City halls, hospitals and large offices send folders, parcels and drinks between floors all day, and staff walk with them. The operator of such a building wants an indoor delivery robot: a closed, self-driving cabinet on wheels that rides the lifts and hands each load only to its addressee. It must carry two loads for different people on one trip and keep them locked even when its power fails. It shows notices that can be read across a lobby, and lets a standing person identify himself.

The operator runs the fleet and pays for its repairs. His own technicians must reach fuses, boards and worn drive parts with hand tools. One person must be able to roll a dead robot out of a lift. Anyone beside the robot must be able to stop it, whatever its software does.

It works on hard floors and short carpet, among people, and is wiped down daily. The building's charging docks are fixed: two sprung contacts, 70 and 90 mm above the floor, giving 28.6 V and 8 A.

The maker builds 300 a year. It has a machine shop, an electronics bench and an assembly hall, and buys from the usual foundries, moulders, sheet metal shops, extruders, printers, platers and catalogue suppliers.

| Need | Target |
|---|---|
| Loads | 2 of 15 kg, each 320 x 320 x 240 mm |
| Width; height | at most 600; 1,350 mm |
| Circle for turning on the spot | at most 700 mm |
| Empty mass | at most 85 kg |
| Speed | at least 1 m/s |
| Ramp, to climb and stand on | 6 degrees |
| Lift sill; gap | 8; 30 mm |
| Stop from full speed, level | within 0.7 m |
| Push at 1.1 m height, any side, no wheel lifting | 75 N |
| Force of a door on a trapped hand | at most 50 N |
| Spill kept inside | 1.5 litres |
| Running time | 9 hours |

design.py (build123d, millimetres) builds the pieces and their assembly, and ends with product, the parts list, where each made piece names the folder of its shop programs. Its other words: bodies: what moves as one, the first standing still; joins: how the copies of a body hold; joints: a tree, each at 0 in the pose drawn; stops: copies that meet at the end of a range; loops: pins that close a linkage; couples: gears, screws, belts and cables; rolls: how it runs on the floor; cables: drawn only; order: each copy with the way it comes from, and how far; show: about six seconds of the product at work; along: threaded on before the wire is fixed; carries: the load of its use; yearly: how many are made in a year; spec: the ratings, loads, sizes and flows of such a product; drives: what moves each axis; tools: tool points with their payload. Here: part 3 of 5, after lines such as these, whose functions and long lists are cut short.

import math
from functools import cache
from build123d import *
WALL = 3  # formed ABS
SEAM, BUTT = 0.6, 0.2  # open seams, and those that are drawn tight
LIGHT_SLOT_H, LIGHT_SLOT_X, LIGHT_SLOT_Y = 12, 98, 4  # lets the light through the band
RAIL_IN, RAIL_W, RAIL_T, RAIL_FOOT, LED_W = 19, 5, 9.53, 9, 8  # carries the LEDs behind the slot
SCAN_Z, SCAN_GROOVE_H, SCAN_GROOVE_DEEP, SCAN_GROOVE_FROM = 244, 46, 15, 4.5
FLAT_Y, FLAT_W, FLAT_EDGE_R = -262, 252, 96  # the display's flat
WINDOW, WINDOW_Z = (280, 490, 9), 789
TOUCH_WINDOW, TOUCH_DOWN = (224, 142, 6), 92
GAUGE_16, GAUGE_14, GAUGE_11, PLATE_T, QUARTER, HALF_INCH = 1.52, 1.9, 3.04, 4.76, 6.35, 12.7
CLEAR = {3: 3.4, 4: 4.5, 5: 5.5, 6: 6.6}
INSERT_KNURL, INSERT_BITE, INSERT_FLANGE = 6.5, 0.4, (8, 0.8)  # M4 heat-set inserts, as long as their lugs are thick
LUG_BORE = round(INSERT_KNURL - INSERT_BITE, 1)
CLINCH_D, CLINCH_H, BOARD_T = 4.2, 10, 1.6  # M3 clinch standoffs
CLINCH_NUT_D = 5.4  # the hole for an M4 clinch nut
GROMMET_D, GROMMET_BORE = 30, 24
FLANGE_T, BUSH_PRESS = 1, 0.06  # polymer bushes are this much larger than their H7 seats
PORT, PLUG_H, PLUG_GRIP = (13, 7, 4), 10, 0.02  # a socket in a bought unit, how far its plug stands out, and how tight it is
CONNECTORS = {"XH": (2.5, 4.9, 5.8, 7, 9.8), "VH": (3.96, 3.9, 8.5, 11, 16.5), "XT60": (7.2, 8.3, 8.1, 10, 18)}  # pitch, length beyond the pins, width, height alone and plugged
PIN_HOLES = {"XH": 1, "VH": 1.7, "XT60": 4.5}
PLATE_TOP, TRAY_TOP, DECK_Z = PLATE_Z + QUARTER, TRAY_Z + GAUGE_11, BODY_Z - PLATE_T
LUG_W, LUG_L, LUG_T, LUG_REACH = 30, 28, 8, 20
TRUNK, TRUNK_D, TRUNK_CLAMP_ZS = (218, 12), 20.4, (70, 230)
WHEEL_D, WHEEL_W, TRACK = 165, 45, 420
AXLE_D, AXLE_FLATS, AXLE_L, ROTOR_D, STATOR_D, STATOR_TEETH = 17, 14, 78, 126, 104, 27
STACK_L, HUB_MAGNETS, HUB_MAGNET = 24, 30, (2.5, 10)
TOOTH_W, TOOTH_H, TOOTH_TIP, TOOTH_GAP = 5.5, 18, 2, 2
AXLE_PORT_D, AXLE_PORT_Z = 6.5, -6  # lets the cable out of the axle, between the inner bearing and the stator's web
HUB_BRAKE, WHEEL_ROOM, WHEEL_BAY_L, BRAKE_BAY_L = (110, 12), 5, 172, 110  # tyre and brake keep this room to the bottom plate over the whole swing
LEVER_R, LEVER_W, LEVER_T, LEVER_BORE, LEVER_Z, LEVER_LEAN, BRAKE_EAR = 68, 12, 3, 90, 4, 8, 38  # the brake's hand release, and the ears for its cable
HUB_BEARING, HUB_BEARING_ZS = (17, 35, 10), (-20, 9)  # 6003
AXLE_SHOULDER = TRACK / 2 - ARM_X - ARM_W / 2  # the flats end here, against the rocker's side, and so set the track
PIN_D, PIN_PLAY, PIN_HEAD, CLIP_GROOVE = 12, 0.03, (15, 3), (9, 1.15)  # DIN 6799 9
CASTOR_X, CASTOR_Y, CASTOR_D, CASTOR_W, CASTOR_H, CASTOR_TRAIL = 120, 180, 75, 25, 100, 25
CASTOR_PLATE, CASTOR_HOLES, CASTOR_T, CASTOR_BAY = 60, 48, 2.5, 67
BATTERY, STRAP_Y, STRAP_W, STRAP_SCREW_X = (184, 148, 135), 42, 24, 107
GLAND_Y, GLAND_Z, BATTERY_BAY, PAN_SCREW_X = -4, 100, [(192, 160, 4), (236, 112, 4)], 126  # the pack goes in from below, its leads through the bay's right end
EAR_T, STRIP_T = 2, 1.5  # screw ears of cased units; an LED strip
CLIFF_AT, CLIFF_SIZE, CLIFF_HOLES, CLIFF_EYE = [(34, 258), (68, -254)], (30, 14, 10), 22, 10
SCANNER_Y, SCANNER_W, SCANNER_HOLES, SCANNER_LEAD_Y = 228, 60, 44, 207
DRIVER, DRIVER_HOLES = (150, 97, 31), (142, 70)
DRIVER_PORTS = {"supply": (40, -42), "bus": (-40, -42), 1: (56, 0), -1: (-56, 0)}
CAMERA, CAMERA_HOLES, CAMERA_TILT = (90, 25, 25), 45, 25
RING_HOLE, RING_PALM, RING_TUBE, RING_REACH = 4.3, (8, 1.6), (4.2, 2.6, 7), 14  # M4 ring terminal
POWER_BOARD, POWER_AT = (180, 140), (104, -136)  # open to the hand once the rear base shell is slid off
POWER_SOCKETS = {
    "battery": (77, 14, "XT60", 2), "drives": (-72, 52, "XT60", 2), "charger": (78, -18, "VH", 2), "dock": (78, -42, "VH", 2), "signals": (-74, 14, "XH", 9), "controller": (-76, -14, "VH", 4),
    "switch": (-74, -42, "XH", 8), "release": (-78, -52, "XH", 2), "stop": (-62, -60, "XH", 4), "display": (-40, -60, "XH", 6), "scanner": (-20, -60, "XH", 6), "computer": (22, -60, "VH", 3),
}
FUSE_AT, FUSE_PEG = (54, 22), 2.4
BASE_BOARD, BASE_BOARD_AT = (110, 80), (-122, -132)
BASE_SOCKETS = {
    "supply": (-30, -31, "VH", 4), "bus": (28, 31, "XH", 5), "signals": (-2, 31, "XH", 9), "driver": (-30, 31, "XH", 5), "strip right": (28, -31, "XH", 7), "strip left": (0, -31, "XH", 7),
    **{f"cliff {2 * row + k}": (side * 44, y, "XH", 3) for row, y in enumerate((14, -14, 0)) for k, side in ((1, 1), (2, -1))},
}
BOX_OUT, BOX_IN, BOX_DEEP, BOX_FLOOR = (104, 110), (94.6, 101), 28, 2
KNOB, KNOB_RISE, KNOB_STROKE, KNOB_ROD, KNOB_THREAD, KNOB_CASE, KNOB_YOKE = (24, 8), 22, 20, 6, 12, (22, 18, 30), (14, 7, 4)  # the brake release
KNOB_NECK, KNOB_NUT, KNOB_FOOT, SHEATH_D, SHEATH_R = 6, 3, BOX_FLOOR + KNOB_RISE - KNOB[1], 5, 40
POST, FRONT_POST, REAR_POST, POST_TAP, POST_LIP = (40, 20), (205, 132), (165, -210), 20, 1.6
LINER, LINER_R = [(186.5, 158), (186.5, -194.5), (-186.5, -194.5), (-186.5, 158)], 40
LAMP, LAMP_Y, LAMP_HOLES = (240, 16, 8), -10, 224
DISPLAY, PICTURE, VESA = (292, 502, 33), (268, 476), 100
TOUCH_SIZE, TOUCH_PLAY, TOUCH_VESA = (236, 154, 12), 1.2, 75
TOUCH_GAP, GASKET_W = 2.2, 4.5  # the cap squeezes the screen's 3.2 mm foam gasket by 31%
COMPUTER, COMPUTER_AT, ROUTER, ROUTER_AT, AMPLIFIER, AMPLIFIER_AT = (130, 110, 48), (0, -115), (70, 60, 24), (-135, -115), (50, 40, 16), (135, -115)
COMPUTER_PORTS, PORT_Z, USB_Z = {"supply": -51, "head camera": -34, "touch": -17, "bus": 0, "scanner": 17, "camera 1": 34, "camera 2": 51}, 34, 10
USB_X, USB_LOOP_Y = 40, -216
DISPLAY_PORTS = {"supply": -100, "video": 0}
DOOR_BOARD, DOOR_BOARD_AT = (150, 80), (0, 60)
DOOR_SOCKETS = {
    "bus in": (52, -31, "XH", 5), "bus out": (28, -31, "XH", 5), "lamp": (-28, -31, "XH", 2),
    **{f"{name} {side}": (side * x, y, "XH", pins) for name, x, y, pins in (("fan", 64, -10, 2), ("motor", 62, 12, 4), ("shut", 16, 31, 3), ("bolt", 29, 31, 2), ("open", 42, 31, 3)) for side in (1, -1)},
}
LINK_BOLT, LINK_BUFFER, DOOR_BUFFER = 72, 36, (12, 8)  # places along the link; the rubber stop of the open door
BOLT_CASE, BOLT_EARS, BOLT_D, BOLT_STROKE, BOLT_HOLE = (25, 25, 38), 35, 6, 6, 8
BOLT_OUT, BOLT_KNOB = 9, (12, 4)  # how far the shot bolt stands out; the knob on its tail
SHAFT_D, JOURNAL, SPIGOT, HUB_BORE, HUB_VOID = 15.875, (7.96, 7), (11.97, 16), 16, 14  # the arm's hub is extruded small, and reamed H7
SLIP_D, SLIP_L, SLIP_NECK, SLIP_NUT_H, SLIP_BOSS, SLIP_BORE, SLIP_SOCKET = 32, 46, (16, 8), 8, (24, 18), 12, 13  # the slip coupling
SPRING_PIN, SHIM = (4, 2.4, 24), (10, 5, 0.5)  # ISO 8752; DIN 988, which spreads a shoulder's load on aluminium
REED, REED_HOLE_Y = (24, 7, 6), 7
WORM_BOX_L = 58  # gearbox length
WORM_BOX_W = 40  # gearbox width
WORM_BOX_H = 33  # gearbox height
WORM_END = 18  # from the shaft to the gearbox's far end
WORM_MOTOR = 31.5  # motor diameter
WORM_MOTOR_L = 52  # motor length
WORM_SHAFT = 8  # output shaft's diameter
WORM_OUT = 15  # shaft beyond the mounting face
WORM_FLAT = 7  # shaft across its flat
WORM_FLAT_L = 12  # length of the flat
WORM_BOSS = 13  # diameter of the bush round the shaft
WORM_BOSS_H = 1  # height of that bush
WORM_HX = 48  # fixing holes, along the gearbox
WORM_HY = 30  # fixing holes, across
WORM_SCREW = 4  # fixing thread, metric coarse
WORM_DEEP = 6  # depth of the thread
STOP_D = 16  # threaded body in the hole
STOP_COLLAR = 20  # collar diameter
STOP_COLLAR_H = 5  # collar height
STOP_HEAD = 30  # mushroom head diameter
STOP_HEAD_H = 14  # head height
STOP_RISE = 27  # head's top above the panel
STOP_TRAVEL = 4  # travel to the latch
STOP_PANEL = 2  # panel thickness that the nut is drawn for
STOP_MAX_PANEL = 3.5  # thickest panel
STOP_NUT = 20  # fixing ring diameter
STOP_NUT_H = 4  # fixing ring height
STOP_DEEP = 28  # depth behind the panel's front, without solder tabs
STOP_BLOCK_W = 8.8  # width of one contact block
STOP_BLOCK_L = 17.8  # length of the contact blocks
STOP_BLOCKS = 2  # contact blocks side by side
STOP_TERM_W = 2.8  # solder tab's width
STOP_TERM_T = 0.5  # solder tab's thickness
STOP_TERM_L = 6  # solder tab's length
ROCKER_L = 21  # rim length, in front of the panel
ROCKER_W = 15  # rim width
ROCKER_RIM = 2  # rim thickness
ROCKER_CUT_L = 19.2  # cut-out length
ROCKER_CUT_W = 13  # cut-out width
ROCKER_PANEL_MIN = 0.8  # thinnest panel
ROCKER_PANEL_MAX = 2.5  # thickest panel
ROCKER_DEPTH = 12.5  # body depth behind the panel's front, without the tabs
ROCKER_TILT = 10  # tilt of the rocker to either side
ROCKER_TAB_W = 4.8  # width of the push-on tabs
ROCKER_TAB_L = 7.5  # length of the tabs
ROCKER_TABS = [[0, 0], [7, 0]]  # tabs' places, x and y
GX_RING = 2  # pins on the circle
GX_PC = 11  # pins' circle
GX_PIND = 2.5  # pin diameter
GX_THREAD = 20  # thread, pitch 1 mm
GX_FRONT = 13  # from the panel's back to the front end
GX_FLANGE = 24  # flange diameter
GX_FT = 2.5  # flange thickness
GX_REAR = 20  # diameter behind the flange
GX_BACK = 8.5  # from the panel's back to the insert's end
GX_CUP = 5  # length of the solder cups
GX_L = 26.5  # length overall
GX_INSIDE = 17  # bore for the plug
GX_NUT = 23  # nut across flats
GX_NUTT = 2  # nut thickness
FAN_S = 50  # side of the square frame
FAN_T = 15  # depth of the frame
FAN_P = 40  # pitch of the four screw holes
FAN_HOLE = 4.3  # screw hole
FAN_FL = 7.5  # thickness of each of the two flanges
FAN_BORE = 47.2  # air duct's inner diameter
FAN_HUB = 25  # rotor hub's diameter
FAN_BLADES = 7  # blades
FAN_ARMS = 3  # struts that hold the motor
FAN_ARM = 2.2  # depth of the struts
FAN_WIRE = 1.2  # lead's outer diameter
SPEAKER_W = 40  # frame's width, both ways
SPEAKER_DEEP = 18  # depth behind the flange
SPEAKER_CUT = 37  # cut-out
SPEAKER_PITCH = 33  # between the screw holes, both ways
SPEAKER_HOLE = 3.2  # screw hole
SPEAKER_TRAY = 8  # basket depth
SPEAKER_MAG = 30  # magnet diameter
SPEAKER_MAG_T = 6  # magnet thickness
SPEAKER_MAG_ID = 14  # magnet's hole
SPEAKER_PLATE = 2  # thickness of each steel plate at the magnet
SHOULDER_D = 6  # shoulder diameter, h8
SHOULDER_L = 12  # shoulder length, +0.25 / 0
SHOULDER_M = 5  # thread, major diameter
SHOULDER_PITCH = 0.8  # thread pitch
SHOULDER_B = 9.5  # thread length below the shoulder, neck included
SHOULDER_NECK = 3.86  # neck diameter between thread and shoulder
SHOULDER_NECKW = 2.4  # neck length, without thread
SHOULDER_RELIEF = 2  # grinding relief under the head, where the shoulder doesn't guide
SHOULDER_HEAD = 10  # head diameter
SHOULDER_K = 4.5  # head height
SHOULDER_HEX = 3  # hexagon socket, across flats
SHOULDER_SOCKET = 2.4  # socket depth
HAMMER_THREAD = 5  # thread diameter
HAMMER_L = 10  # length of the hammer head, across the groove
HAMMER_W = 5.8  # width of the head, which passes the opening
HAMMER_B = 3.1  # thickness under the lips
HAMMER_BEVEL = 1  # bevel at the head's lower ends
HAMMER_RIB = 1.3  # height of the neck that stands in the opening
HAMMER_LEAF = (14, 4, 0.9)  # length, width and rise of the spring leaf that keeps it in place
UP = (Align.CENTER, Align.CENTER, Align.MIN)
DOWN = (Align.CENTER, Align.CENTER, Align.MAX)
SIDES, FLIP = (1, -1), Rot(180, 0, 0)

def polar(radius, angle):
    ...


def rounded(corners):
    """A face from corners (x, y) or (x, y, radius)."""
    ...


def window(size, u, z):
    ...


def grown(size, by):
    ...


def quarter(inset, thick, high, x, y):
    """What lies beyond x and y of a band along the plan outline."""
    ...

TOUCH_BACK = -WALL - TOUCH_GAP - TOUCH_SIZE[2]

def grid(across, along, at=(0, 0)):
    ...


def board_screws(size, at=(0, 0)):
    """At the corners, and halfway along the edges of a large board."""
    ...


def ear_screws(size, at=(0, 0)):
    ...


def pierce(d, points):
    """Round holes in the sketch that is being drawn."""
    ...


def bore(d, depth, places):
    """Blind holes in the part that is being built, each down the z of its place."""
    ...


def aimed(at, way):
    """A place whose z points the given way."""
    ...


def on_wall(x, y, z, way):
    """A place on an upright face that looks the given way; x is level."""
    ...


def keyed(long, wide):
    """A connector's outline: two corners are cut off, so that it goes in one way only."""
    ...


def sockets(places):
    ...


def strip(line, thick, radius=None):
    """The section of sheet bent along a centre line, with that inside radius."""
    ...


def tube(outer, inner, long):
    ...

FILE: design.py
# ---------------------------------------------------------------- Circuit boards


def board(size, outlets, pegs=()):
    with BuildPart() as laminate:
        with BuildSketch():
            Rectangle(*size)
            pierce(3.2, board_screws(size))
            for x, y, family, pins in outlets.values():
                with Locations((x, y)), GridLocations(CONNECTORS[family][0], 0, pins, 1):
                    Circle(PIN_HOLES[family] / 2, mode=Mode.SUBTRACT)
            for at in pegs:
                pierce(FUSE_PEG, [at])
        extrude(amount=BOARD_T)
    return laminate.part


def make_power_board():
    return board(POWER_BOARD, POWER_SOCKETS, [FUSE_AT])


def make_base_board():
    return board(BASE_BOARD, BASE_SOCKETS)


def make_door_board():
    return board(DOOR_BOARD, DOOR_SOCKETS)


# ---------------------------------------------------------------- Bought units

HEADS = {"ISO4762": {3: (5.5, 3, 2.5), 4: (7, 4, 3), 5: (8.5, 5, 4), 6: (10, 6, 5)}, "ISO7380": {3: (5.7, 1.65, 2), 4: (7.6, 2.2, 2.5), 5: (9.5, 2.75, 3), 6: (10.5, 3.3, 4)}}
LOCK_NUTS = {5: (8, 4.7, 6.2), 6: (10, 5.2, 7)}


def hexagon(across, z, deep, mode=Mode.SUBTRACT):
    extrude(Pos(0, 0, z) * rounded([polar(across / math.sqrt(3), 60 * k) for k in range(6)]), -deep, mode=mode)


def make_screw(standard, d, long):
    head, high, key = HEADS[standard][d]
    with BuildPart() as screw:
        crown = [(head / 2, high, 0.1 * d)] if standard == "ISO4762" else [(head / 2, 0.3 * high), (0.7 * key, high)]
        revolve(Plane.XZ * rounded([(0, -long), (0.4 * d, -long), (d / 2, 0.1 * d - long), (d / 2, 0), (head / 2, 0), *crown, (0, high)]), Axis.Z)
        hexagon(key, high, 0.6 * high)
    return screw.part


def make_security_screw(d, long):
    """A button head with a pin in its socket."""
    with BuildPart() as screw:
        add(make_screw("ISO7380", d, long))
        Cylinder(d / 8, HEADS["ISO7380"][d][1], align=UP)
    return screw.part


def make_set_screw(d, long):
    with BuildPart() as screw:
        Cylinder(d / 2, long, align=DOWN)
        chamfer(screw.edges().sort_by(Axis.Z)[0], 0.18 * d)
        hexagon(d / 2, 0, d / 2)
    return screw.part


def make_tapping_screw(d, long):
    head, high = 0.95 * d, 0.83 * d
    with BuildPart() as screw:
        revolve(Plane.XZ * rounded([(0, -long), (0.1 * d, -long), (d / 2, 0.8 * d - long), (d / 2, 0), (head, 0), (head, high, high / 2), (0, high)]), Axis.Z)
        with Locations(*[Location((0, 0, high), (0, 0, a)) for a in (0, 90)]):
            Box(d, d / 4, 0.9 * d, mode=Mode.SUBTRACT)
    return screw.part


def make_lock_nut(d):
    across, body, high = LOCK_NUTS[d]
    with BuildPart() as nut:
        hexagon(across, body, body, Mode.ADD)
        with Locations((0, 0, body)):
            Cone(0.47 * across, 0.4 * across, high - body, align=UP)  # holds the nylon ring
        Hole(d / 2)
    return nut.part


def make_standoff(long):
    with BuildPart() as standoff:
        hexagon(8, long, long, Mode.ADD)
        bore(5, 10, [Pos(0, 0, long), FLIP])
    return standoff.part


def make_clinch_standoff():
    return tube(CLINCH_D, 3, CLINCH_H)


def make_clinch_nut():
    with BuildPart() as nut:
        Cylinder(3.95, 2, align=UP)
        Cylinder(CLINCH_NUT_D / 2, 0.9, align=DOWN)
        Hole(2)
    return nut.part


def make_insert():
    """Set from its lug's far side; the plate bears on its end. The knurl, which melts into the bore's wall, is left off"""
    with BuildPart() as insert:
        Cylinder(LUG_BORE / 2 + 0.04, LUG_T, align=DOWN)
        with Locations((0, 0, -LUG_T)):
            Cylinder(INSERT_FLANGE[0] / 2, INSERT_FLANGE[1], align=DOWN)
        Hole(2)
    return insert.part


def make_rod(d, long):
    with BuildPart() as rod:
        Cylinder(d / 2, long, align=UP)
        chamfer(rod.edges().filter_by(GeomType.CIRCLE), 0.2)
    return rod.part


def make_clip():
    with BuildPart() as clip:
        with BuildSketch():
            Circle(9.25)
            Circle(CLIP_GROOVE[0] / 2, mode=Mode.SUBTRACT)
            Rectangle(12, 7.6, align=(Align.MIN, Align.CENTER), mode=Mode.SUBTRACT)
        extrude(amount=1.1)
    return clip.part

def make_bush(inner, outer, long, flange):
    with BuildPart() as bush:
        Cylinder((outer + BUSH_PRESS) / 2, long - FLANGE_T, align=DOWN)
        chamfer(bush.edges().sort_by(Axis.Z)[0], 0.4)
        Cylinder(flange / 2, FLANGE_T, align=UP)
        Hole(inner / 2 + 0.02)
    return bush.part


def make_grommet(panel):
    inner, hole, outer = GROMMET_BORE / 2, GROMMET_D / 2, GROMMET_D / 2 + 3.5
    with BuildPart() as grommet:
        revolve(Plane.XZ * rounded([(inner, -2.2, 1), (hole - 0.5, -2.2), (hole + 1.2, 0), (hole, 0), (hole, panel), (outer, panel), (outer, panel + 2.2, 1.5), (inner, panel + 2.2, 1.5)]), Axis.Z)
    return grommet.part


def make_hub_stator():
    """About the wheel's middle; z points outward. The stack is of insulated 0.35 mm electrical steel, with parallel teeth."""
    with BuildPart() as stator:
        with BuildSketch():
            Circle(STATOR_D / 2)
            Circle(STATOR_D / 2 - TOOTH_TIP, mode=Mode.SUBTRACT)
            with PolarLocations(STATOR_D / 2, STATOR_TEETH, 180 / STATOR_TEETH):
                Rectangle(TOOTH_H, TOOTH_GAP, mode=Mode.SUBTRACT)
            with PolarLocations((STATOR_D - TOOTH_H - TOOTH_TIP) / 2, STATOR_TEETH):
                Rectangle(TOOTH_H, TOOTH_W)
            Circle(STATOR_D / 2 - TOOTH_H)
            Circle(STATOR_D / 2 - 25, mode=Mode.SUBTRACT)
        extrude(amount=STACK_L / 2, both=True)
        Cylinder(STATOR_D / 2 - 24, 4)
        with Locations((0, 0, HUB_BEARING_ZS[1])):
            Cylinder(AXLE_D / 2 + 2, HUB_BEARING_ZS[1] - HUB_BEARING_ZS[0] - HUB_BEARING[2], align=DOWN)
        with Locations((0, 0, -AXLE_L)):
            Cylinder(AXLE_D / 2, AXLE_L + HUB_BEARING_ZS[1] + HUB_BEARING[2], align=UP)
            Cylinder(4, AXLE_L, align=UP, mode=Mode.SUBTRACT)  # the cable's way
            with GridLocations(0, AXLE_FLATS + 4, 1, 2):
                Box(AXLE_D, 4, AXLE_L - AXLE_SHOULDER, align=UP, mode=Mode.SUBTRACT)
        bore(AXLE_PORT_D, AXLE_D, [aimed((AXLE_D, 0, AXLE_PORT_Z), (1, 0, 0))])
    return stator.part


def make_hub_winding():
    with BuildPart() as winding:
        with BuildSketch(Plane.XY.offset(STACK_L / 2)):
            Circle(STATOR_D / 2 - 16)
            Circle(STATOR_D / 2 - 20, mode=Mode.SUBTRACT)
            with PolarLocations(STATOR_D / 2 - 10, STATOR_TEETH):
                Rectangle(15, 7)
        extrude(amount=4)
    return winding.part


def make_hub_bearing():
    return tube(HUB_BEARING[1] - 0.06, HUB_BEARING[0], HUB_BEARING[2])


ROTOR_BORE = STATOR_D + 2 * (0.6 + HUB_MAGNET[0])


def make_hub_magnets():
    with BuildPart() as magnets:
        with BuildSketch():
            Circle(ROTOR_BORE / 2)
            Circle(ROTOR_BORE / 2 - HUB_MAGNET[0], mode=Mode.SUBTRACT)
            with PolarLocations(ROTOR_BORE / 2 - HUB_MAGNET[0], HUB_MAGNETS):
                Rectangle(2 * HUB_MAGNET[0] - 1, math.pi * STATOR_D / HUB_MAGNETS - HUB_MAGNET[1], mode=Mode.SUBTRACT)
        extrude(amount=STACK_L / 2, both=True)
    return magnets.part


def make_hub_encoder():
    """The sensor board on the stator's web; it reads a ring on the rotor's bearing boss."""
    with BuildPart() as encoder:
        add(tube(STATOR_D - 54, AXLE_D + 4, BOARD_T))
        with PolarLocations(HUB_BEARING[1] / 2 + 2, 3):
            Box(5, 5, 6, align=UP)
    return encoder.part


def make_hub_brake():
    """Its coil on the axle, with y up; either ear takes the release cable's sheath. Disc and springs are left out"""
    with BuildPart() as brake:
        add(tube(HUB_BRAKE[0], AXLE_D, HUB_BRAKE[1]))
        with Locations(*grid(2 * BRAKE_EAR, 0)):
            Box(LEVER_T, LEVER_R + LEVER_W / 2, 2 * LEVER_Z, align=(Align.CENTER, Align.MIN, Align.MIN))
        bore(SHEATH_D + 0.2, HUB_BRAKE[0], [aimed((HUB_BRAKE[0] / 2, LEVER_R, LEVER_Z), (1, 0, 0))])
        with Locations((0, 0, LEVER_Z - LEVER_T / 2 - 0.1)):
            add(tube(LEVER_BORE + LEVER_W + 1, LEVER_BORE - 0.2, LEVER_T + 0.2), mode=Mode.SUBTRACT)
            with Locations((0, LEVER_BORE / 2)):
                Box(BRAKE_EAR, LEVER_R, LEVER_T + 0.2, align=(Align.CENTER, Align.MIN, Align.MIN), mode=Mode.SUBTRACT)
    return brake.part


def make_brake_lever():
    """Turning its ring lifts the brake's pressure plate on ball ramps."""
    with BuildPart() as lever:
        with BuildSketch():
            Circle((LEVER_BORE + LEVER_W) / 2)
            SlotCenterPoint((0, LEVER_R / 2), (0, LEVER_R), LEVER_W)
            Circle(LEVER_BORE / 2, mode=Mode.SUBTRACT)
        extrude(amount=LEVER_T / 2, both=True)
    return lever.part


def make_release_case():
    """About the back of its panel; z points at the hand."""
    with BuildPart() as case:
        Box(*KNOB_CASE, align=DOWN)
        fillet(case.edges().filter_by(Axis.Z), 3)
        Cylinder(KNOB_THREAD / 2, KNOB_NECK, align=UP)
        Hole(KNOB_ROD / 2 + 0.05)
        with Locations((0, 0, -KNOB_CASE[2])):
            Box(KNOB_YOKE[0] + 0.4, KNOB_YOKE[1] + 0.4, KNOB_YOKE[2] + KNOB_STROKE, align=UP, mode=Mode.SUBTRACT)
    return case.part


def make_release_knob():
    with BuildPart() as knob:
        with Locations((0, 0, BOX_FLOOR + KNOB_RISE)):
            Cylinder(KNOB[0] / 2, KNOB[1], align=DOWN)
        fillet(knob.edges().filter_by(GeomType.CIRCLE), 2)
        bore(KNOB_ROD, KNOB_ROD, [Pos(0, 0, KNOB_FOOT) * FLIP])
    return knob.part


def make_release_rod():
    with BuildPart() as rod:
        with Locations((0, 0, -KNOB_CASE[2])):
            Box(*KNOB_YOKE, align=UP)  # takes both cables' nipples
            Cylinder(KNOB_ROD / 2, KNOB_CASE[2] + KNOB_FOOT + KNOB_ROD, align=UP)
    return rod.part


def make_release_nut():
    with BuildPart() as nut:
        hexagon(KNOB_THREAD + 5, KNOB_NUT, KNOB_NUT, Mode.ADD)
        Hole(KNOB_THREAD / 2)
    return nut.part


def make_hub_rotor():
    half, seat, gap = WHEEL_W / 2, HUB_BEARING[1] / 2, ROTOR_BORE / 2
    low, high = HUB_BEARING_ZS[0] - 0.05, HUB_BEARING_ZS[1] + HUB_BEARING[2] + 0.05
    outside = [(AXLE_D / 2 + 0.2, -half), (ROTOR_D / 2, -half), (ROTOR_D / 2, half), (0, half)]
    inside = [(0, high + 0.5), (seat - 2, high + 0.5), (seat - 2, high), (seat, high), (seat, 9), (seat + 4, 9), (seat + 5, half - 4), (gap, half - 4), (gap, 4 - half), (seat + 5, 4 - half), (seat + 4, -10), (seat, -10), (seat, low), (AXLE_D / 2 + 0.2, low)]
    with BuildPart() as rotor:
        revolve(Plane.XZ * rounded(outside + inside), Axis.Z)
    return rotor.part


def make_tyre():
    half = WHEEL_W / 2
    with BuildPart() as tyre:
        revolve(Plane.XZ * rounded([(ROTOR_D / 2, -half), (WHEEL_D / 2, -half, 12), (WHEEL_D / 2, half, 12), (ROTOR_D / 2, half)]), Axis.Z)
        with BuildSketch(Plane.XZ), Locations((WHEEL_D / 2, -6), (WHEEL_D / 2, 6)):
            Rectangle(4, 2)
        revolve(axis=Axis.Z, mode=Mode.SUBTRACT)
    return tyre.part


CASTOR_AXLE = Location((0, -CASTOR_TRAIL, CASTOR_D / 2 - CASTOR_H), (0, 90, 0))


def make_castor_plate():
    with BuildPart() as plate:
        with BuildSketch():
            RectangleRounded(CASTOR_PLATE, CASTOR_PLATE, 5)
            pierce(CLEAR[6], grid(CASTOR_HOLES, CASTOR_HOLES))
        extrude(amount=-CASTOR_T)
        revolve(Plane.XZ * rounded([(0, -1), (17, -1), (21, -6.9), (5, -6.9), (5, -14.1), (8, -14.1), (6, -16), (0, -16)]), Axis.Z)  # upper race and king pin
    return plate.part


def make_castor_fork():
    inner, axle = CASTOR_W / 2 + 1.5 + CASTOR_T / 2, CASTOR_AXLE.position
    with BuildPart() as fork:
        extrude(Plane.XZ * strip([(-inner, -CASTOR_H), (-inner, -12.75), (inner, -12.75), (inner, -CASTOR_H)], CASTOR_T), CASTOR_D, both=True)
        extrude(Plane.YZ * rounded([(20, -8), (20, -20), (axle.Y + 5, axle.Z - 10, 8), (axle.Y - 13, axle.Z - 10, 8), (-22, -8)]), CASTOR_D, both=True, mode=Mode.INTERSECT)
        with Locations((0, 0, -7)):
            Cylinder(22, 4.5, align=DOWN)  # lower race
        bore(10.2, 20, [(0, 0)])
        with Locations(CASTOR_AXLE):
            Cylinder(4, 2 * inner + CASTOR_T + 3)
    return fork.part


def make_castor_wheel():
    half, tread = CASTOR_W / 2, CASTOR_D / 2
    side = [(4.1, half + 1.3), (10, half + 1.3), (11, 5), (tread - 11, 5), (tread - 10, half), (tread, half, 5)]
    with BuildPart() as wheel:
        revolve(Plane.XZ * rounded(side + [(c[0], -c[1], *c[2:]) for c in side[::-1]]), Axis.Z)
    return wheel.part


def make_battery():
    with BuildPart() as pack:
        Box(*BATTERY, align=UP)
        fillet(pack.edges(), 4)
        with Locations(aimed((BATTERY[0] / 2, GLAND_Y, GLAND_Z), (1, 0, 0))):
            Cylinder(8, 4, align=UP)  # the lead's gland
    return pack.part


DRIVER_PLUGS = {name: Pos(*at, DRIVER[2]) for name, at in DRIVER_PORTS.items()}
COMPUTER_PLUGS = {"video": on_wall(0, -COMPUTER[1] / 2, PORT_Z, -90), **{name: on_wall(x, COMPUTER[1] / 2, PORT_Z, 90) for name, x in COMPUTER_PORTS.items()}}
DISPLAY_PLUGS = {name: on_wall(x, DISPLAY[1] / 2, DISPLAY[2] / 2, 90) for name, x in DISPLAY_PORTS.items()}
COMPUTER_USB = {name: on_wall(side * USB_X, -COMPUTER[1] / 2, USB_Z, -90) for side, name in zip(SIDES, ("Amplifier", "Router"))}
TOUCH_PORT = Pos(COMPUTER_PORTS["touch"], -55, TOUCH_BACK) * FLIP


def usb_port(size, side):
    return on_wall(side * size[0] / 2, 0, USB_Z, 90 - 90 * side)


def make_servo_driver():
    long, wide, high = DRIVER
    with BuildPart() as driver:
        Box(long, wide, 3, align=UP)
        Box(long - 20, wide, high, align=UP)
        bore(CLEAR[4], 3, [(*p, 3) for p in grid(*DRIVER_HOLES)])
        with Locations((0, 0, high)), GridLocations(10, 0, 9, 1):
            Box(5, wide - 28, 6, mode=Mode.SUBTRACT)
        sockets(DRIVER_PLUGS.values())
    return driver.part


def eared_box(size):
    """A cased unit with a screw ear and a socket at each end."""
    with BuildPart() as case:
        with BuildSketch():
            RectangleRounded(size[0] + 20, size[1] / 2, 4)
            pierce(CLEAR[3], ear_screws(size))
        extrude(amount=EAR_T)
        with BuildSketch():
            RectangleRounded(*size[:2], 4)
        extrude(amount=size[2])
        sockets([usb_port(size, s) for s in SIDES])
    return case.part


def make_amplifier():
    return eared_box(AMPLIFIER)


def make_computer():
    with BuildPart() as computer:
        add(eared_box(COMPUTER))
        with Locations((0, 0, COMPUTER[2])), PolarLocations(24, 12):
            Box(22, 5, 8, mode=Mode.SUBTRACT)  # its fan's grille
        sockets([*COMPUTER_PLUGS.values(), *COMPUTER_USB.values()])
    return computer.part


def make_router():
    with BuildPart() as router:
        add(eared_box(ROUTER))
        with Locations(*[(*p, ROUTER[2]) for p in grid(ROUTER[0] - 24, 0, (0, 12))]):
            Cone(5, 3.5, 58, align=UP)  # antennas
    return router.part


def make_scanner():
    plane = SCAN_Z - TRAY_TOP
    with BuildPart() as scanner:
        with BuildSketch():
            RectangleRounded(SCANNER_W, SCANNER_W, 6)
        extrude(amount=plane - 14)
        with Locations((0, 0, plane - 14)):
            Cone(26, 23, 30, align=UP)
        fillet(scanner.edges().sort_by(Axis.Z)[-1], 3)
        bore(3, 7, [aimed((*p, 0), (0, 0, -1)) for p in grid(SCANNER_HOLES, SCANNER_HOLES)])
    return scanner.part


def make_camera():
    with BuildPart() as camera:
        with BuildSketch():
            RectangleRounded(*CAMERA[:2], 11)
        extrude(amount=CAMERA[2])
        bore(9, 0.8, [(x, 0, CAMERA[2]) for x in (-30, -15, 5, 30)])
        bore(3, 5, [aimed((*p, 0), (0, 0, -1)) for p in grid(CAMERA_HOLES, 0)])
        sockets([FLIP])
    return camera.part


def make_cliff_sensor():
    with BuildPart() as sensor:
        with BuildSketch():
            RectangleRounded(*CLIFF_SIZE[:2], 3)
            pierce(CLEAR[3], grid(CLIFF_HOLES, 0))
        extrude(amount=EAR_T)
        Box(CLIFF_SIZE[1], *CLIFF_SIZE[1:], align=UP)
        Cylinder(4, 3, align=DOWN)
    return sensor.part


def make_reed_switch():
    with BuildPart() as switch:
        Box(*REED, align=UP)
        with Locations((0, REED_HOLE_Y)):
            Box(12, 9, 3, align=UP)
            Hole(CLEAR[3] / 2)
    return switch.part


def make_bolt_case():
    with BuildPart() as case:
        with BuildSketch():
            RectangleRounded(BOLT_EARS + 9, BOLT_CASE[1], 3)
            pierce(CLEAR[3], grid(BOLT_EARS, 0))
        extrude(amount=3)
        Box(*BOLT_CASE, align=UP)
        Hole(BOLT_D / 2 + 0.05)
    return case.part


def make_bolt():
    """Shot, with its knob on the case."""
    with BuildPart() as bolt:
        with Locations((0, 0, BOLT_CASE[2])):
            Cylinder(BOLT_D / 2, BOLT_CASE[2] + BOLT_OUT, align=DOWN)
            Cylinder(BOLT_KNOB[0] / 2, BOLT_KNOB[1], align=UP)
        chamfer(bolt.edges().sort_by(Axis.Z)[0], 0.8)
        bore(3, 6, [(0, 0, BOLT_CASE[2] + BOLT_KNOB[1])])
    return bolt.part


def make_door_buffer():
    with BuildPart() as buffer:
        Cylinder(DOOR_BUFFER[0] / 2, DOOR_BUFFER[1], align=UP)
        with Locations((0, 0, DOOR_BUFFER[1])):
            CounterBoreHole(CLEAR[3] / 2, 3.5, DOOR_BUFFER[1] - 3)
    return buffer.part


def make_trunk_clamp():
    """About the bundle; its foot lies toward -x."""
    reach = TRUNK[0] - LINER[0][0] - WALL / 2
    with BuildPart() as clamp:
        Cylinder(TRUNK_D / 2 + 1.6, 8)
        with Locations((-reach, 0)):
            Box(reach, 4, 8, align=(Align.MIN, Align.CENTER, Align.CENTER))
            Box(2, 25, 25, align=(Align.MIN, Align.CENTER, Align.CENTER))
        Hole(TRUNK_D / 2)
    return clamp.part


def make_ring_terminal():
    (wide, thick), (outer, inner, long) = RING_PALM, RING_TUBE
    with BuildPart() as terminal:
        Cylinder(wide / 2, thick, align=UP)
        Box(RING_REACH - long + 1, outer - 1, thick, align=(Align.MIN, Align.CENTER, Align.MIN))
        Hole(RING_HOLE / 2)
        with Locations(mouth := aimed((RING_REACH, 0, outer / 2 + 0.1), (1, 0, 0))):
            Cylinder(outer / 2, long, align=DOWN)
        bore(inner, long - 2, [mouth])
    return terminal.part


def make_lamp():
    with BuildPart() as lamp:
        Box(LAMP[0], LAMP[1], 3, align=DOWN)
        Box(LAMP_HOLES - 16, *LAMP[1:], align=DOWN)
        Cylinder(4, 5, align=UP)  # the lead's sleeve
        bore(CLEAR[3], 3, grid(LAMP_HOLES, 0))
    return lamp.part


def make_light_strip():
    """One quarter, with its back on the rail."""
    return quarter(RAIL_IN - STRIP_T - 0.05, STRIP_T, LED_W, LIGHT_SLOT_X + 0.5, SEAM / 2 + RAIL_W + 0.5)


GLASS_Z = REAR_POST[1] - POST[1] / 2 - GAUGE_11 - FLAT_Y - 1.6  # from the display's back to its glass


def make_display_case():
    with BuildPart() as case:
        Box(*DISPLAY, align=UP)
        with BuildSketch():
            RectangleRounded(WINDOW[0] - 1.2, WINDOW[1] - 1.2, WINDOW[2] - 0.6)
        extrude(amount=GLASS_Z)
        with Locations((0, 0, GLASS_Z)):
            Box(PICTURE[0] + 2.4, PICTURE[1] + 2.4, 2, align=DOWN, mode=Mode.SUBTRACT)
        bore(4, 9, [aimed((*p, 0), (0, 0, -1)) for p in grid(VESA, VESA)])
        sockets(DISPLAY_PLUGS.values())
    return case.part


def make_display_panel():
    with BuildPart() as panel:
        Box(*PICTURE, 2, align=DOWN)
    return panel.part


def make_touch_screen():
    with BuildPart() as screen:
        with BuildSketch(Plane.XY.offset(TOUCH_BACK)):
            RectangleRounded(*TOUCH_SIZE[:2], 14)
        extrude(amount=TOUCH_SIZE[2])
        with BuildSketch(Plane.XY.offset(-0.3)):
            RectangleRounded(*grown(TOUCH_WINDOW, -TOUCH_PLAY))
        extrude(amount=-WALL - TOUCH_GAP)
        bore(4, 7, [Pos(*p, TOUCH_BACK) * FLIP for p in grid(TOUCH_VESA, TOUCH_VESA)])
        sockets([TOUCH_PORT])
    return screen.part


def make_screen_gasket():
    """As squeezed between the touch screen's rim and the cap."""
    with BuildPart() as gasket:
        with BuildSketch(Plane.XY.offset(-WALL)):
            RectangleRounded(*grown(TOUCH_WINDOW, GASKET_W))
            RectangleRounded(*TOUCH_WINDOW, mode=Mode.SUBTRACT)
        extrude(amount=-TOUCH_GAP)
    return gasket.part


def connector(family, pins, grip=0):
    """Outside and mouth of a board's socket, its pins' places, and its height alone and plugged."""
    pitch, ends, wide, high, plugged = CONNECTORS[family]
    long = pitch * (pins - 1) + ends
    return keyed(long, wide), keyed(long - 1.4 + grip, wide - 1.4 + grip), [((k - (pins - 1) / 2) * pitch, 0, high - 1) for k in range(pins)], high, plugged


def make_socket(family, pins):
    outside, mouth, tips, high, _ = connector(family, pins)
    with BuildPart() as socket:
        extrude(outside, high)
        extrude(Pos(0, 0, 1) * mouth, high, mode=Mode.SUBTRACT)
        with Locations(*tips):
            Cylinder(CONNECTORS[family][0] / 6, high + BOARD_T, align=DOWN)
    return socket.part


def make_plug(family, pins):
    outside, mouth, tips, high, plugged = connector(family, pins, PLUG_GRIP)
    with BuildPart() as housing:
        extrude(Pos(0, 0, 1.2) * mouth, high)
        chamfer(housing.edges().group_by(Axis.Z)[0], 0.3)
        extrude(Pos(0, 0, high) * outside, plugged - high)
        bore(CONNECTORS[family][0] / 3, high, tips)
    return housing.part


def make_cable_plug(long):
    with BuildPart() as housing:
        extrude(keyed(PORT[0] + PLUG_GRIP, PORT[1] + PLUG_GRIP), 0.2 - PORT[2])
        chamfer(housing.edges().group_by(Axis.Z)[0], 0.4)
        extrude(window((PORT[0] + 2, PORT[1] + 2, 2), 0, 0), long)
    return housing.part


def make_foam(long, wide, thick):
    """As squeezed in its place; its name gives the free thickness."""
    with BuildPart() as foam:
        Box(long, wide, thick, align=DOWN)
    return foam.part


def make_door_gearbox():
    mid = WORM_END - WORM_BOX_L / 2
    with BuildPart() as gearbox:
        with Locations((mid, 0, -WORM_BOX_H / 2)):
            Box(WORM_BOX_L, WORM_BOX_W, WORM_BOX_H)
        fillet(gearbox.edges().filter_by(Axis.Z), 3)
        with BuildSketch(Plane.XY.offset(-2)):
            with Locations((mid, 0)):
                RectangleRounded(WORM_BOX_L, WORM_BOX_W, 3)
                RectangleRounded(WORM_BOX_L - 0.8, WORM_BOX_W - 0.8, 2.6, mode=Mode.SUBTRACT)
        extrude(amount=-0.4, mode=Mode.SUBTRACT)  # the joint under the cover plate
        with Locations((0, 0, WORM_BOSS_H / 2)):
            Cylinder(WORM_BOSS / 2, WORM_BOSS_H)
        with Locations((0, 0, -WORM_BOX_H / 2)):
            Cylinder(WORM_SHAFT / 2 + 0.05, 2 * WORM_BOX_H, mode=Mode.SUBTRACT)
        with Locations(*[(mid + x * WORM_HX / 2, y * WORM_HY / 2, -WORM_DEEP / 2) for x in (-1, 1) for y in (-1, 1)]):
            Cylinder(WORM_SCREW / 2, WORM_DEEP, mode=Mode.SUBTRACT)
    return gearbox.part


def make_door_motor():
    back = WORM_END - WORM_BOX_L - WORM_MOTOR_L
    with BuildPart() as motor:
        with Locations(Location((back + WORM_MOTOR_L / 2, 0, -WORM_BOX_H / 2), (0, 90, 0))):
            Cylinder(WORM_MOTOR / 2, WORM_MOTOR_L)
        fillet(motor.faces().sort_by(Axis.X)[0].edges(), 1.5)
        with Locations(Location((back - 1.2, 0, -WORM_BOX_H / 2), (0, 90, 0))):
            Cylinder(WORM_MOTOR * 0.2, 2.4)  # the rear bearing
    return motor.part


def make_door_motor_tags():
    back = WORM_END - WORM_BOX_L - WORM_MOTOR_L
    with BuildPart() as tags:
        with Locations((back - 4, WORM_MOTOR * 0.33, -WORM_BOX_H / 2), (back - 4, -WORM_MOTOR * 0.33, -WORM_BOX_H / 2)):
            Box(8, 0.5, 2.8)
            Cylinder(0.6, 3, rotation=(90, 0, 0), mode=Mode.SUBTRACT)
    return tags.part


def make_gearbox_shaft():
    with BuildPart() as shaft:
        with Locations((0, 0, (WORM_OUT - WORM_BOX_H) / 2)):
            Cylinder(WORM_SHAFT / 2, WORM_OUT + WORM_BOX_H)
        chamfer(shaft.edges().filter_by(GeomType.CIRCLE), 0.4)
        with Locations((WORM_FLAT, 0, WORM_OUT - WORM_FLAT_L / 2)):
            Box(WORM_SHAFT, WORM_SHAFT, WORM_FLAT_L, mode=Mode.SUBTRACT)
    return shaft.part


SLIP_SCREW = aimed((SLIP_NECK[0] / 2, 0, SLIP_L - SLIP_NECK[1] / 2), (1, 0, 0))


def make_slip_hub():
    """The slip coupling's driving side, about the door shaft's shoulder. Its D bore carries the torque, a set screw takes up the play, and the nut sets the disc springs."""
    with BuildPart() as hub:
        with Locations((0, 0, SLIP_L)):
            Cylinder(SLIP_NECK[0] / 2, SLIP_NECK[1], align=DOWN)
            with Locations((0, 0, -SLIP_NECK[1])):
                Cylinder(SLIP_D / 2 - 1, SLIP_NUT_H, align=DOWN)
            Cone(WORM_SHAFT / 2 - 1.5, WORM_SHAFT / 2 + 1, 2.5, align=DOWN, mode=Mode.SUBTRACT)
        with BuildSketch(Plane.XY.offset(SLIP_L)):
            Circle(WORM_SHAFT / 2 + 0.02)
            with Locations((WORM_FLAT + 0.02, 0)):
                Rectangle(WORM_SHAFT, WORM_SHAFT, mode=Mode.SUBTRACT)
        extrude(amount=-SLIP_SOCKET, mode=Mode.SUBTRACT)
        bore(4, SLIP_NECK[0] / 2, [SLIP_SCREW])
    return hub.part


def make_slip_case():
    """Friction discs, springs and the hub's bearing are left out"""
    with BuildPart() as case:
        Cylinder(SLIP_BOSS[0] / 2, SLIP_BOSS[1], align=UP)
        with Locations((0, 0, SLIP_BOSS[1])):
            Cylinder(SLIP_D / 2, SLIP_L - SLIP_BOSS[1] - SLIP_NECK[1] - SLIP_NUT_H, align=UP)
        bore(SLIP_BORE, SPIGOT[1] + 1, [FLIP])
        bore(SPRING_PIN[0], SLIP_BOSS[0], [aimed((SLIP_BOSS[0] / 2, 0, SPIGOT[1] / 2), (1, 0, 0))])
    return case.part


def make_spring_pin():
    """As it sits, squeezed by its hole."""
    with BuildPart() as pin:
        add(make_rod(SPRING_PIN[0] + 0.06, SPRING_PIN[2]))
        Hole(SPRING_PIN[1] / 2)
        Box(0.5, SPRING_PIN[0], SPRING_PIN[2], align=(Align.CENTER, Align.MIN, Align.MIN), mode=Mode.SUBTRACT)
    return pin.part


def make_stop_button_body():
    with BuildPart() as body:
        Cylinder(STOP_COLLAR / 2, STOP_COLLAR_H, align=UP)
        fillet(body.edges().group_by(Axis.Z)[-1], 1.2)
        Cylinder(STOP_D / 2, STOP_MAX_PANEL + STOP_NUT_H + 2, rotation=(180, 0, 0), align=UP)
        with Locations((0, 0, STOP_COLLAR_H)):
            Cylinder(0.41 * STOP_D + 0.15, 2 * STOP_TRAVEL + 2, mode=Mode.SUBTRACT)  # the head's stem slides here
    return body.part


def make_stop_button_head():
    with BuildPart() as head:
        with Locations((0, 0, STOP_RISE - STOP_HEAD_H / 2)):
            Cylinder(STOP_HEAD / 2, STOP_HEAD_H)
        fillet(head.edges().group_by(Axis.Z)[-1], 0.5 * STOP_HEAD_H)
        fillet(head.edges().group_by(Axis.Z)[0], 1.5)
        with Locations((0, 0, STOP_COLLAR_H - 0.8)):
            Cylinder(0.41 * STOP_D, STOP_RISE - STOP_COLLAR_H - 2, align=UP)
        with BuildSketch(Plane.XY.offset(STOP_RISE)):  # arrows that show the way to turn
            for a in (0, 120, 240):
                SlotArc(CenterArc((0, 0), 0.19 * STOP_HEAD, a, 60), 0.035 * STOP_HEAD)
                with Locations(Location((0.19 * STOP_HEAD * math.cos(math.radians(a)), 0.19 * STOP_HEAD * math.sin(math.radians(a)), 0), (0, 0, a + 30))):
                    RegularPolygon(0.07 * STOP_HEAD, 3)
        extrude(amount=-0.7, mode=Mode.SUBTRACT)
    return head.part


def make_stop_button_nut():
    with BuildPart() as nut:
        with Locations((0, 0, -STOP_PANEL - STOP_NUT_H / 2)):
            Cylinder(STOP_NUT / 2, STOP_NUT_H)
            with PolarLocations(STOP_NUT / 2, 12):
                Cylinder(0.05 * STOP_NUT, STOP_NUT_H, mode=Mode.SUBTRACT)
            Cylinder(STOP_D / 2, STOP_NUT_H, mode=Mode.SUBTRACT)
    return nut.part


def make_stop_button_contacts():
    top = -STOP_MAX_PANEL - STOP_NUT_H - 2
    with BuildPart() as contacts:
        with Locations((0, 0, top - 3)):
            Box(STOP_COLLAR, STOP_COLLAR, 6)  # coupling on the body's end
        fillet(contacts.edges().filter_by(Axis.Z), 2)
        with Locations((0, 0, (top - 6 - STOP_DEEP) / 2)):
            with GridLocations(STOP_BLOCK_W, 0, STOP_BLOCKS, 1):
                Box(STOP_BLOCK_W - 0.3, STOP_BLOCK_L, STOP_DEEP + top - 6)
        with Locations((0, 0, -STOP_DEEP - STOP_TERM_L / 2)):
            with GridLocations(STOP_BLOCK_W, STOP_BLOCK_L - 1.6 * STOP_TERM_W, STOP_BLOCKS, 2):
                Box(STOP_TERM_W, STOP_TERM_T, STOP_TERM_L)
    return contacts.part


def make_main_switch_housing():
    with BuildPart() as housing:
        with Locations((0, 0, ROCKER_RIM / 2)):
            Box(ROCKER_L, ROCKER_W, ROCKER_RIM)
        fillet(housing.edges().filter_by(Axis.Z), 1)
        chamfer(housing.faces().sort_by(Axis.Z)[-1].edges(), 0.5)
        with Locations((0, 0, -ROCKER_DEPTH / 2)):
            Box(ROCKER_CUT_L - 0.3, ROCKER_CUT_W - 0.3, ROCKER_DEPTH)
        with BuildSketch(Plane.XZ):  # snap wedges at both ends; their slopes take every panel thickness
            end = ROCKER_CUT_L / 2 - 0.2
            Polygon((end, -ROCKER_PANEL_MIN), (end + 0.75, -ROCKER_PANEL_MAX - 0.4), (end, -ROCKER_DEPTH * 0.65), align=None)
            mirror(about=Plane.YZ)
        extrude(amount=ROCKER_CUT_W * 0.22, both=True)
        with Locations((0, 0, -2.5 - ROCKER_L / 10)):  # well for the rocker
            Box(ROCKER_CUT_L - 2.3, ROCKER_CUT_W - 1.7, ROCKER_L, align=UP, mode=Mode.SUBTRACT)
        with Locations(Location((0, 0, ROCKER_RIM / 2), (90, 0, 0))):
            Cylinder(0.65, ROCKER_CUT_W - 0.8, mode=Mode.SUBTRACT)  # the rocker's pivots snap in here
        with Locations(*[(x, y, -ROCKER_DEPTH - ROCKER_TAB_L / 2) for x, y in ROCKER_TABS]):
            Box(0.8, ROCKER_TAB_W, ROCKER_TAB_L)
        with Locations(*[Location((x, y, -ROCKER_DEPTH - ROCKER_TAB_L * 0.6), (0, 90, 0)) for x, y in ROCKER_TABS]):
            Cylinder(ROCKER_TAB_W / 7, 2, mode=Mode.SUBTRACT)
    return housing.part


def make_main_switch_rocker():
    r, slope = ROCKER_CUT_L / 2 - 1.3, math.tan(math.radians(ROCKER_TILT))
    top = ROCKER_RIM / 2 + 0.3  # height of the V's bottom above the pivot
    with BuildPart() as level:
        with BuildSketch(Plane.XZ):
            Circle(r)
            Polygon((0, top), (r, top + r * slope), (r, -2), (-r, -2), (-r, top + r * slope), align=None, mode=Mode.INTERSECT)
        extrude(amount=ROCKER_CUT_W / 2 - 1, both=True)
        with Locations(Location((0, 0, 0), (90, 0, 0))):
            Cylinder(0.6, ROCKER_CUT_W - 0.9)
        with BuildSketch(Plane(Location((0.55 * r, 0, top + 0.55 * r * slope), (0, -ROCKER_TILT, 0)))):
            Rectangle(r * 0.4, 0.6)  # I: on
        extrude(amount=-0.2, mode=Mode.SUBTRACT)
        with BuildSketch(Plane(Location((-0.55 * r, 0, top + 0.55 * r * slope), (0, ROCKER_TILT, 0)))):
            Circle(r * 0.2)  # O: off
            Circle(r * 0.2 - 0.5, mode=Mode.SUBTRACT)
        extrude(amount=-0.2, mode=Mode.SUBTRACT)
    with BuildPart() as rocker:
        with Locations(Location((0, 0, ROCKER_RIM / 2), (0, -ROCKER_TILT, 0))):
            add(level.part)
    return rocker.part


def make_charging_socket_shell():
    with BuildPart() as shell:
        with BuildSketch(Plane.XY.offset(-GX_BACK)):
            Circle(GX_REAR / 2)
        extrude(amount=GX_BACK)
        with BuildSketch(Plane.XY.offset(-GX_FT)):
            Circle(GX_FLANGE / 2)
        extrude(amount=GX_FT)
        with BuildSketch():
            Circle(GX_THREAD / 2)
        extrude(amount=GX_FRONT)
        chamfer(shell.faces().sort_by(Axis.Z)[-1].edges(), 0.4)
        Cylinder(GX_INSIDE / 2, 3 * GX_L, mode=Mode.SUBTRACT)
        with Locations((0, GX_INSIDE / 2, 0)):  # the slot for the plug's key
            Box(2.2, 1.2, GX_FRONT + 1, align=UP, mode=Mode.SUBTRACT)
    return shell.part


def make_charging_socket_insert():
    with BuildPart() as insert:
        with Locations((0, 0, -GX_BACK)):
            Cylinder(GX_INSIDE / 2 - 0.03, GX_BACK + 1, align=UP)
        with PolarLocations(GX_PC / 2, GX_RING, start_angle=90 + 180 / GX_RING):
            Cylinder(GX_PIND / 2 + 0.03, 3 * GX_L, mode=Mode.SUBTRACT)
    return insert.part


def make_charging_socket_pins():
    with BuildPart() as pins:
        with BuildSketch(Plane.XY.offset(-GX_BACK - GX_CUP)) as ends:
            with PolarLocations(GX_PC / 2, GX_RING, start_angle=90 + 180 / GX_RING):
                Circle(GX_PIND / 2)
        extrude(amount=GX_L - 2)
        chamfer(pins.faces().group_by(Axis.Z)[-1].edges(), 0.2 * GX_PIND)
        with BuildSketch(Plane.XY.offset(-GX_BACK - GX_CUP)):  # hollow ends for the solder
            with PolarLocations(GX_PC / 2, GX_RING, start_angle=90 + 180 / GX_RING):
                Circle(0.32 * GX_PIND)
        extrude(amount=GX_CUP - 0.5, mode=Mode.SUBTRACT)
    return pins.part


def make_charging_socket_nut():
    with BuildPart() as nut:
        with BuildSketch(Plane.XY.offset(BOX_FLOOR)):
            RegularPolygon(GX_NUT / 2, 6, major_radius=False)
            Circle(GX_THREAD / 2 + 0.04, mode=Mode.SUBTRACT)
        extrude(amount=GX_NUTT)
    return nut.part


def make_fan_frame():
    with BuildPart() as frame:
        with BuildSketch(Plane.XY, Plane.XY.offset(FAN_T - FAN_FL)):
            RectangleRounded(FAN_S, FAN_S, (FAN_S - FAN_P) * 0.42)
        extrude(amount=FAN_FL)
        with Locations((0, 0, FAN_T / 2)):
            Cylinder(FAN_S / 2 - 0.2, FAN_T)
            Cylinder(FAN_BORE / 2, FAN_T, mode=Mode.SUBTRACT)
        with Locations((0, 0, FAN_ARM / 2)):
            Cylinder(FAN_HUB / 2, FAN_ARM)  # motor's base, with the circuit board inside
        reach = (FAN_BORE + 1 - FAN_HUB) / 2 + 1
        for k in range(FAN_ARMS):
            with Locations(Location((0, 0, 0), (0, 0, 360 / FAN_ARMS * k - 90)) * Location((FAN_HUB / 2 - 1 + reach / 2, 0, FAN_ARM / 2))):
                Box(reach, 2 * FAN_WIRE + 1.4, FAN_ARM)
        with Locations(*[(x, y, FAN_T / 2) for x in (-FAN_P / 2, FAN_P / 2) for y in (-FAN_P / 2, FAN_P / 2)]):
            Cylinder(FAN_HOLE / 2, FAN_T, mode=Mode.SUBTRACT)
        with Locations((0, -FAN_HUB / 2 + 1 - FAN_S / 2, FAN_WIRE / 2)):
            Box(2 * FAN_WIRE + 0.1, FAN_S, FAN_WIRE + 0.1, mode=Mode.SUBTRACT)  # the leads' channel, out through the flange
    return frame.part

def make_fan_rotor():
    low, high = FAN_ARM + 0.4, FAN_T - 0.5
    tall, tip = high - low - 0.8, FAN_BORE / 2 - 0.012 * FAN_S - 0.1
    with BuildPart() as blade:
        for r, lean in ((FAN_HUB / 2 - 0.6, 48), (tip + 2, 28)):
            c, s = math.cos(math.radians(lean)), math.sin(math.radians(lean))
            half = tall / s / 2 * 0.94
            with BuildSketch(Plane((r, 0, (low + high) / 2), (0, c, s), (1, 0, 0))):
                with BuildLine():
                    ThreePointArc((-half, 0), (0, half * 0.14 + 0.5 + FAN_S / 150), (half, 0))
                    ThreePointArc((half, 0), (0, half * 0.14), (-half, 0))
                make_face()
        loft()
        with Locations((0, 0, (low + high) / 2)):
            Cylinder(tip, high - low, mode=Mode.INTERSECT)
    with BuildPart() as rotor:
        with Locations((0, 0, (low + high) / 2)):
            Cylinder(FAN_HUB / 2, high - low)
        fillet(rotor.edges().group_by(Axis.Z)[-1], FAN_HUB * 0.04)
        for k in range(FAN_BLADES):
            add(blade.part.rotate(Axis.Z, 360 / FAN_BLADES * k))
    return rotor.part


def make_fan_leads():
    start, end = -FAN_HUB / 2 + 0.9, -FAN_S / 2 - 12  # the first 12 mm of about 300
    with BuildPart() as leads:
        with Locations(*[Location((x, (start + end) / 2, FAN_WIRE / 2), (90, 0, 0)) for x in (-FAN_WIRE / 2, FAN_WIRE / 2)]):
            Cylinder(FAN_WIRE / 2 - 0.02, start - end)
    return leads.part


def make_speaker_frame():
    a, b = SPEAKER_CUT / 2 - 1.5, min(SPEAKER_MAG / 2 + 3, SPEAKER_CUT / 2 - 2)
    with BuildPart() as frame:
        with BuildSketch(Plane.XZ):  # 0.8 mm sheet, pressed to a bowl
            with BuildLine():
                Polyline((0, -SPEAKER_TRAY), (b, -SPEAKER_TRAY), (a + 0.9, 0), (a + 0.9, 0.8), (a, 0.8), (b - 0.9, -SPEAKER_TRAY + 0.8), (0, -SPEAKER_TRAY + 0.8), close=True)
            make_face()
        revolve(axis=Axis.Z)
        with PolarLocations((a + b) / 2, 4):
            with Locations((0, 0, -SPEAKER_TRAY * 0.48)):
                Box(12, SPEAKER_CUT * 0.42, SPEAKER_TRAY * 0.5, mode=Mode.SUBTRACT)  # windows behind the cone
        with BuildSketch():
            with BuildSketch(mode=Mode.PRIVATE) as rounds:
                Circle(SPEAKER_W / 2)
                with GridLocations(SPEAKER_PITCH, SPEAKER_PITCH, 2, 2):
                    Circle(SPEAKER_HOLE)
            make_hull(rounds.sketch.edges())
            Circle(a, mode=Mode.SUBTRACT)
            with GridLocations(SPEAKER_PITCH, SPEAKER_PITCH, 2, 2):
                Circle(SPEAKER_HOLE / 2, mode=Mode.SUBTRACT)
        extrude(amount=0.8)
        with Locations((0, 0, -SPEAKER_TRAY), (0, 0, -SPEAKER_TRAY - SPEAKER_PLATE - SPEAKER_MAG_T)):
            Cylinder(SPEAKER_MAG / 2 - 1, SPEAKER_PLATE, align=DOWN)
        with Locations((0, 0, -SPEAKER_TRAY)):
            Cylinder(SPEAKER_MAG_ID / 2 - 2, SPEAKER_DEEP - SPEAKER_TRAY, align=DOWN)  # the pole
    return frame.part


def make_speaker_magnet():
    with BuildPart() as magnet:
        with Locations((0, 0, -SPEAKER_TRAY - SPEAKER_PLATE)):
            Cylinder(SPEAKER_MAG / 2, SPEAKER_MAG_T, align=DOWN)
            Cylinder(SPEAKER_MAG_ID / 2, SPEAKER_MAG_T, align=DOWN, mode=Mode.SUBTRACT)
        chamfer(magnet.edges().filter_by(GeomType.CIRCLE), 0.5)
    return magnet.part


def make_speaker_cone():
    a, c, low, roll = SPEAKER_CUT / 2 - 1.5, SPEAKER_MAG_ID / 2 - 1.4, -SPEAKER_TRAY + 2.5, 0.08 * SPEAKER_W
    with BuildPart() as cone:
        with BuildSketch(Plane.XZ):  # edge, half-round roll, cone and dust cap: one curve drawn twice, 0.4 mm apart
            with BuildLine():
                for z in (0.8, 1.2):
                    Line((a + 1.5, z), (a - 0.5, z))
                    ThreePointArc((a - 0.5, z), (a - 0.5 - roll / 2, z + 0.35 * roll), (a - 0.5 - roll, z))
                    Line((a - 0.5 - roll, z), (c, low + z))
                    ThreePointArc((c, low + z), (c / 2, low + z + 0.26 * c), (0, low + z + 0.35 * c))
                Line((a + 1.5, 0.8), (a + 1.5, 1.2))
                Line((0, low + 0.35 * c + 0.8), (0, low + 0.35 * c + 1.2))
            make_face()
        revolve(axis=Axis.Z)
        with BuildSketch(Plane.XY.offset(0.8)):  # the card ring that holds the edge down
            Circle(SPEAKER_W / 2 - 0.5)
            Circle(a + 0.5, mode=Mode.SUBTRACT)
            with GridLocations(SPEAKER_PITCH, SPEAKER_PITCH, 2, 2):
                Circle(SPEAKER_HOLE, mode=Mode.SUBTRACT)
        extrude(amount=1.2)
    return cone.part


def make_speaker_terminals():
    inner = SPEAKER_MAG / 2 - 0.9
    long = min(SPEAKER_CUT / 2 - 0.8, SPEAKER_MAG / 2 + 8) - inner  # so that the tags pass the cut-out
    with BuildPart() as terminals:
        with Locations((0, -inner, -SPEAKER_TRAY)):
            Box(10, 2.8, 1, align=(Align.CENTER, Align.MAX, Align.MAX))  # fibre board under the bowl's floor
        with Locations((-3, -inner, -SPEAKER_TRAY - 1), (3, -inner, -SPEAKER_TRAY - 1)):
            Box(2.4, long, 0.5, align=(Align.CENTER, Align.MAX, Align.MAX))
    return terminals.part


def make_shoulder_screw():
    with BuildPart() as screw:
        with Locations((0, 0, SHOULDER_L + SHOULDER_K)):
            Cylinder(SHOULDER_HEAD / 2, SHOULDER_K, align=DOWN)
        chamfer(screw.edges().group_by(Axis.Z)[-1], 0.04 * SHOULDER_HEAD)
        with BuildSketch(Plane.XY.offset(SHOULDER_L + SHOULDER_K)):
            RegularPolygon(SHOULDER_HEX / 2, 6, major_radius=False)
        extrude(amount=-SHOULDER_SOCKET, mode=Mode.SUBTRACT)
        with Locations((0, 0, SHOULDER_L)):
            Cylinder(0.47 * SHOULDER_D, SHOULDER_RELIEF, align=DOWN)
        with Locations((0, 0, SHOULDER_L - SHOULDER_RELIEF)):
            Cylinder(SHOULDER_D / 2, SHOULDER_L - SHOULDER_RELIEF, align=DOWN)  # the ground shoulder
        chamfer(screw.edges().group_by(Axis.Z)[0], 0.03 * SHOULDER_D)
        Cylinder(SHOULDER_NECK / 2, SHOULDER_NECKW, align=DOWN)
        with Locations((0, 0, -SHOULDER_NECKW)):
            Cylinder(SHOULDER_M / 2, SHOULDER_B - SHOULDER_NECKW, align=DOWN)  # the thread, at its major diameter
        chamfer(screw.edges().group_by(Axis.Z)[0], 0.6 * SHOULDER_PITCH)
    return screw.part


def make_hammer_nut():
    with BuildPart() as nut:
        with BuildSketch(Plane.YZ):
            with BuildLine():
                Polyline((-HAMMER_L / 2, 0), (-HAMMER_L / 2, HAMMER_BEVEL - HAMMER_B), (HAMMER_BEVEL - HAMMER_L / 2, -HAMMER_B), (HAMMER_L / 2 - HAMMER_BEVEL, -HAMMER_B), (HAMMER_L / 2, HAMMER_BEVEL - HAMMER_B), (HAMMER_L / 2, 0), close=True)
            make_face()
        extrude(amount=HAMMER_W / 2, both=True)
        with BuildSketch() as plan:
            Rectangle(HAMMER_W, HAMMER_L)
            fillet([v for v in plan.vertices() if v.X * v.Y > 0], HAMMER_W * 0.45)  # two corners are round, so that it can turn one way
        extrude(amount=-HAMMER_B, mode=Mode.INTERSECT)
        with BuildSketch() as neck:
            Rectangle(HAMMER_W, HAMMER_W)
            fillet([v for v in neck.vertices() if v.X * v.Y > 0], HAMMER_W * 0.45)  # the neck's other corners stop it at a quarter turn
        extrude(amount=HAMMER_RIB)
        long, wide, rise = HAMMER_LEAF
        half = [(long / 2, 0.2 - HAMMER_B - rise), (HAMMER_W / 2 + 0.5, -HAMMER_B)]
        extrude(Plane.XZ * strip(half + [(-x, z) for x, z in half[::-1]], 0.3), wide / 2, both=True)
        Cylinder(HAMMER_THREAD / 2, 4 * HAMMER_B, mode=Mode.SUBTRACT)
    return nut.part


# ---------------------------------------------------------------- Where each copy sits, what it moves with, and the order of assembly

PLACES, BODIES, JOINS, ORDER = {}, {"chassis": []}, [], []
JOINTS, STOPS, LOOPS, DRIVES, WHEELS = [], [], [], [], []
HANDS, STOREYS = {1: "right", -1: "left"}, ("lower", "upper")
TURNED = {1: Location(), -1: Rot(0, 180, 0)}  # a piece of the right side, turned over to serve on the left


def xyz(*point):
    return [round(v, 4) + 0.0 for v in Vector(*point)]


def spot(place, *point):
    return (place * Pos(*point)).position


def way_of(place, way=(0, 0, 1)):
    return xyz((spot(place, way) - place.position).normalized())


def level(points, z):
    return [Pos(*tuple(p)[:2], z) for p in points]


def under(points, z):
    return [place * FLIP for place in level(points, z)]


def put(name, place, body="chassis", on=None, by="glue"):
    """Places one copy, joins it to the copy `on`, and gives its name."""
    PLACES.setdefault(name, []).append(place)
    BODIES.setdefault(body, []).append(copy := f"{name}-{len(PLACES[name])}")
    if on:
        JOINS.append([copy, on, by])
    return copy


def hinge(name, on, at, axis, **words):
    JOINTS.append({"name": name, "type": "hinge", "on": on, "moves": name, "at": xyz(at), "axis": xyz(axis), **words})


def slide(name, at, axis, stroke, **words):
    JOINTS.append({"name": name, "type": "slide", "on": "chassis", "moves": name, "at": xyz(at), "axis": xyz(axis), "range": [0, stroke], **words})


class Bench:
    """The steps of the whole robot, or of a group that is built aside."""

    def __init__(self, name=None):
        self.name, self.steps = name, [] if name else ORDER

    def bring(self, copies, way=(0, 0, 1), travel=100):
        self.steps.append({"put": copies, "from": xyz(way), "travel": travel})
        return copies

    def take(self, group, way, travel):
        ORDER.append({"group": group.name, "steps": group.steps})
        self.bring(["@" + group.name], way, travel)

    def fit(self, name, *places, way=(0, 0, 1), travel=40, **words):
        """Places copies; each comes from `way` of its own coordinates."""
        copies, ways = [put(name, place, **words) for place in places], [tuple(way_of(place, way)) for place in places]
        for shared in dict.fromkeys(ways):
            self.bring([copy for copy, own in zip(copies, ways) if own == shared], shared, travel)
        return copies

    def one(self, name, place, **words):
        return self.fit(name, place, **words)[0]

    def clinch(self, sheet, places):
        """The sheet flows into the nut's undercut; "press" is the nearest word"""
        self.fit("Clinch nut", *places, travel=10, on=sheet, by="press")

    def plug_in(self, unit, places):
        """One keyed shape stands for the USB, HDMI, Ethernet and supply plugs, and "press" for their springs and latches"""
        self.fit("Cable plug", *places, travel=10, on=unit, by="press")

    def screw(self, size, places, **words):
        """Machine screws, studs and set screws that have no lock nut are bought with a nylon locking patch."""
        return self.fit("Screw " + size, *places, travel=int(size.split("x")[1]) + 8, **words)
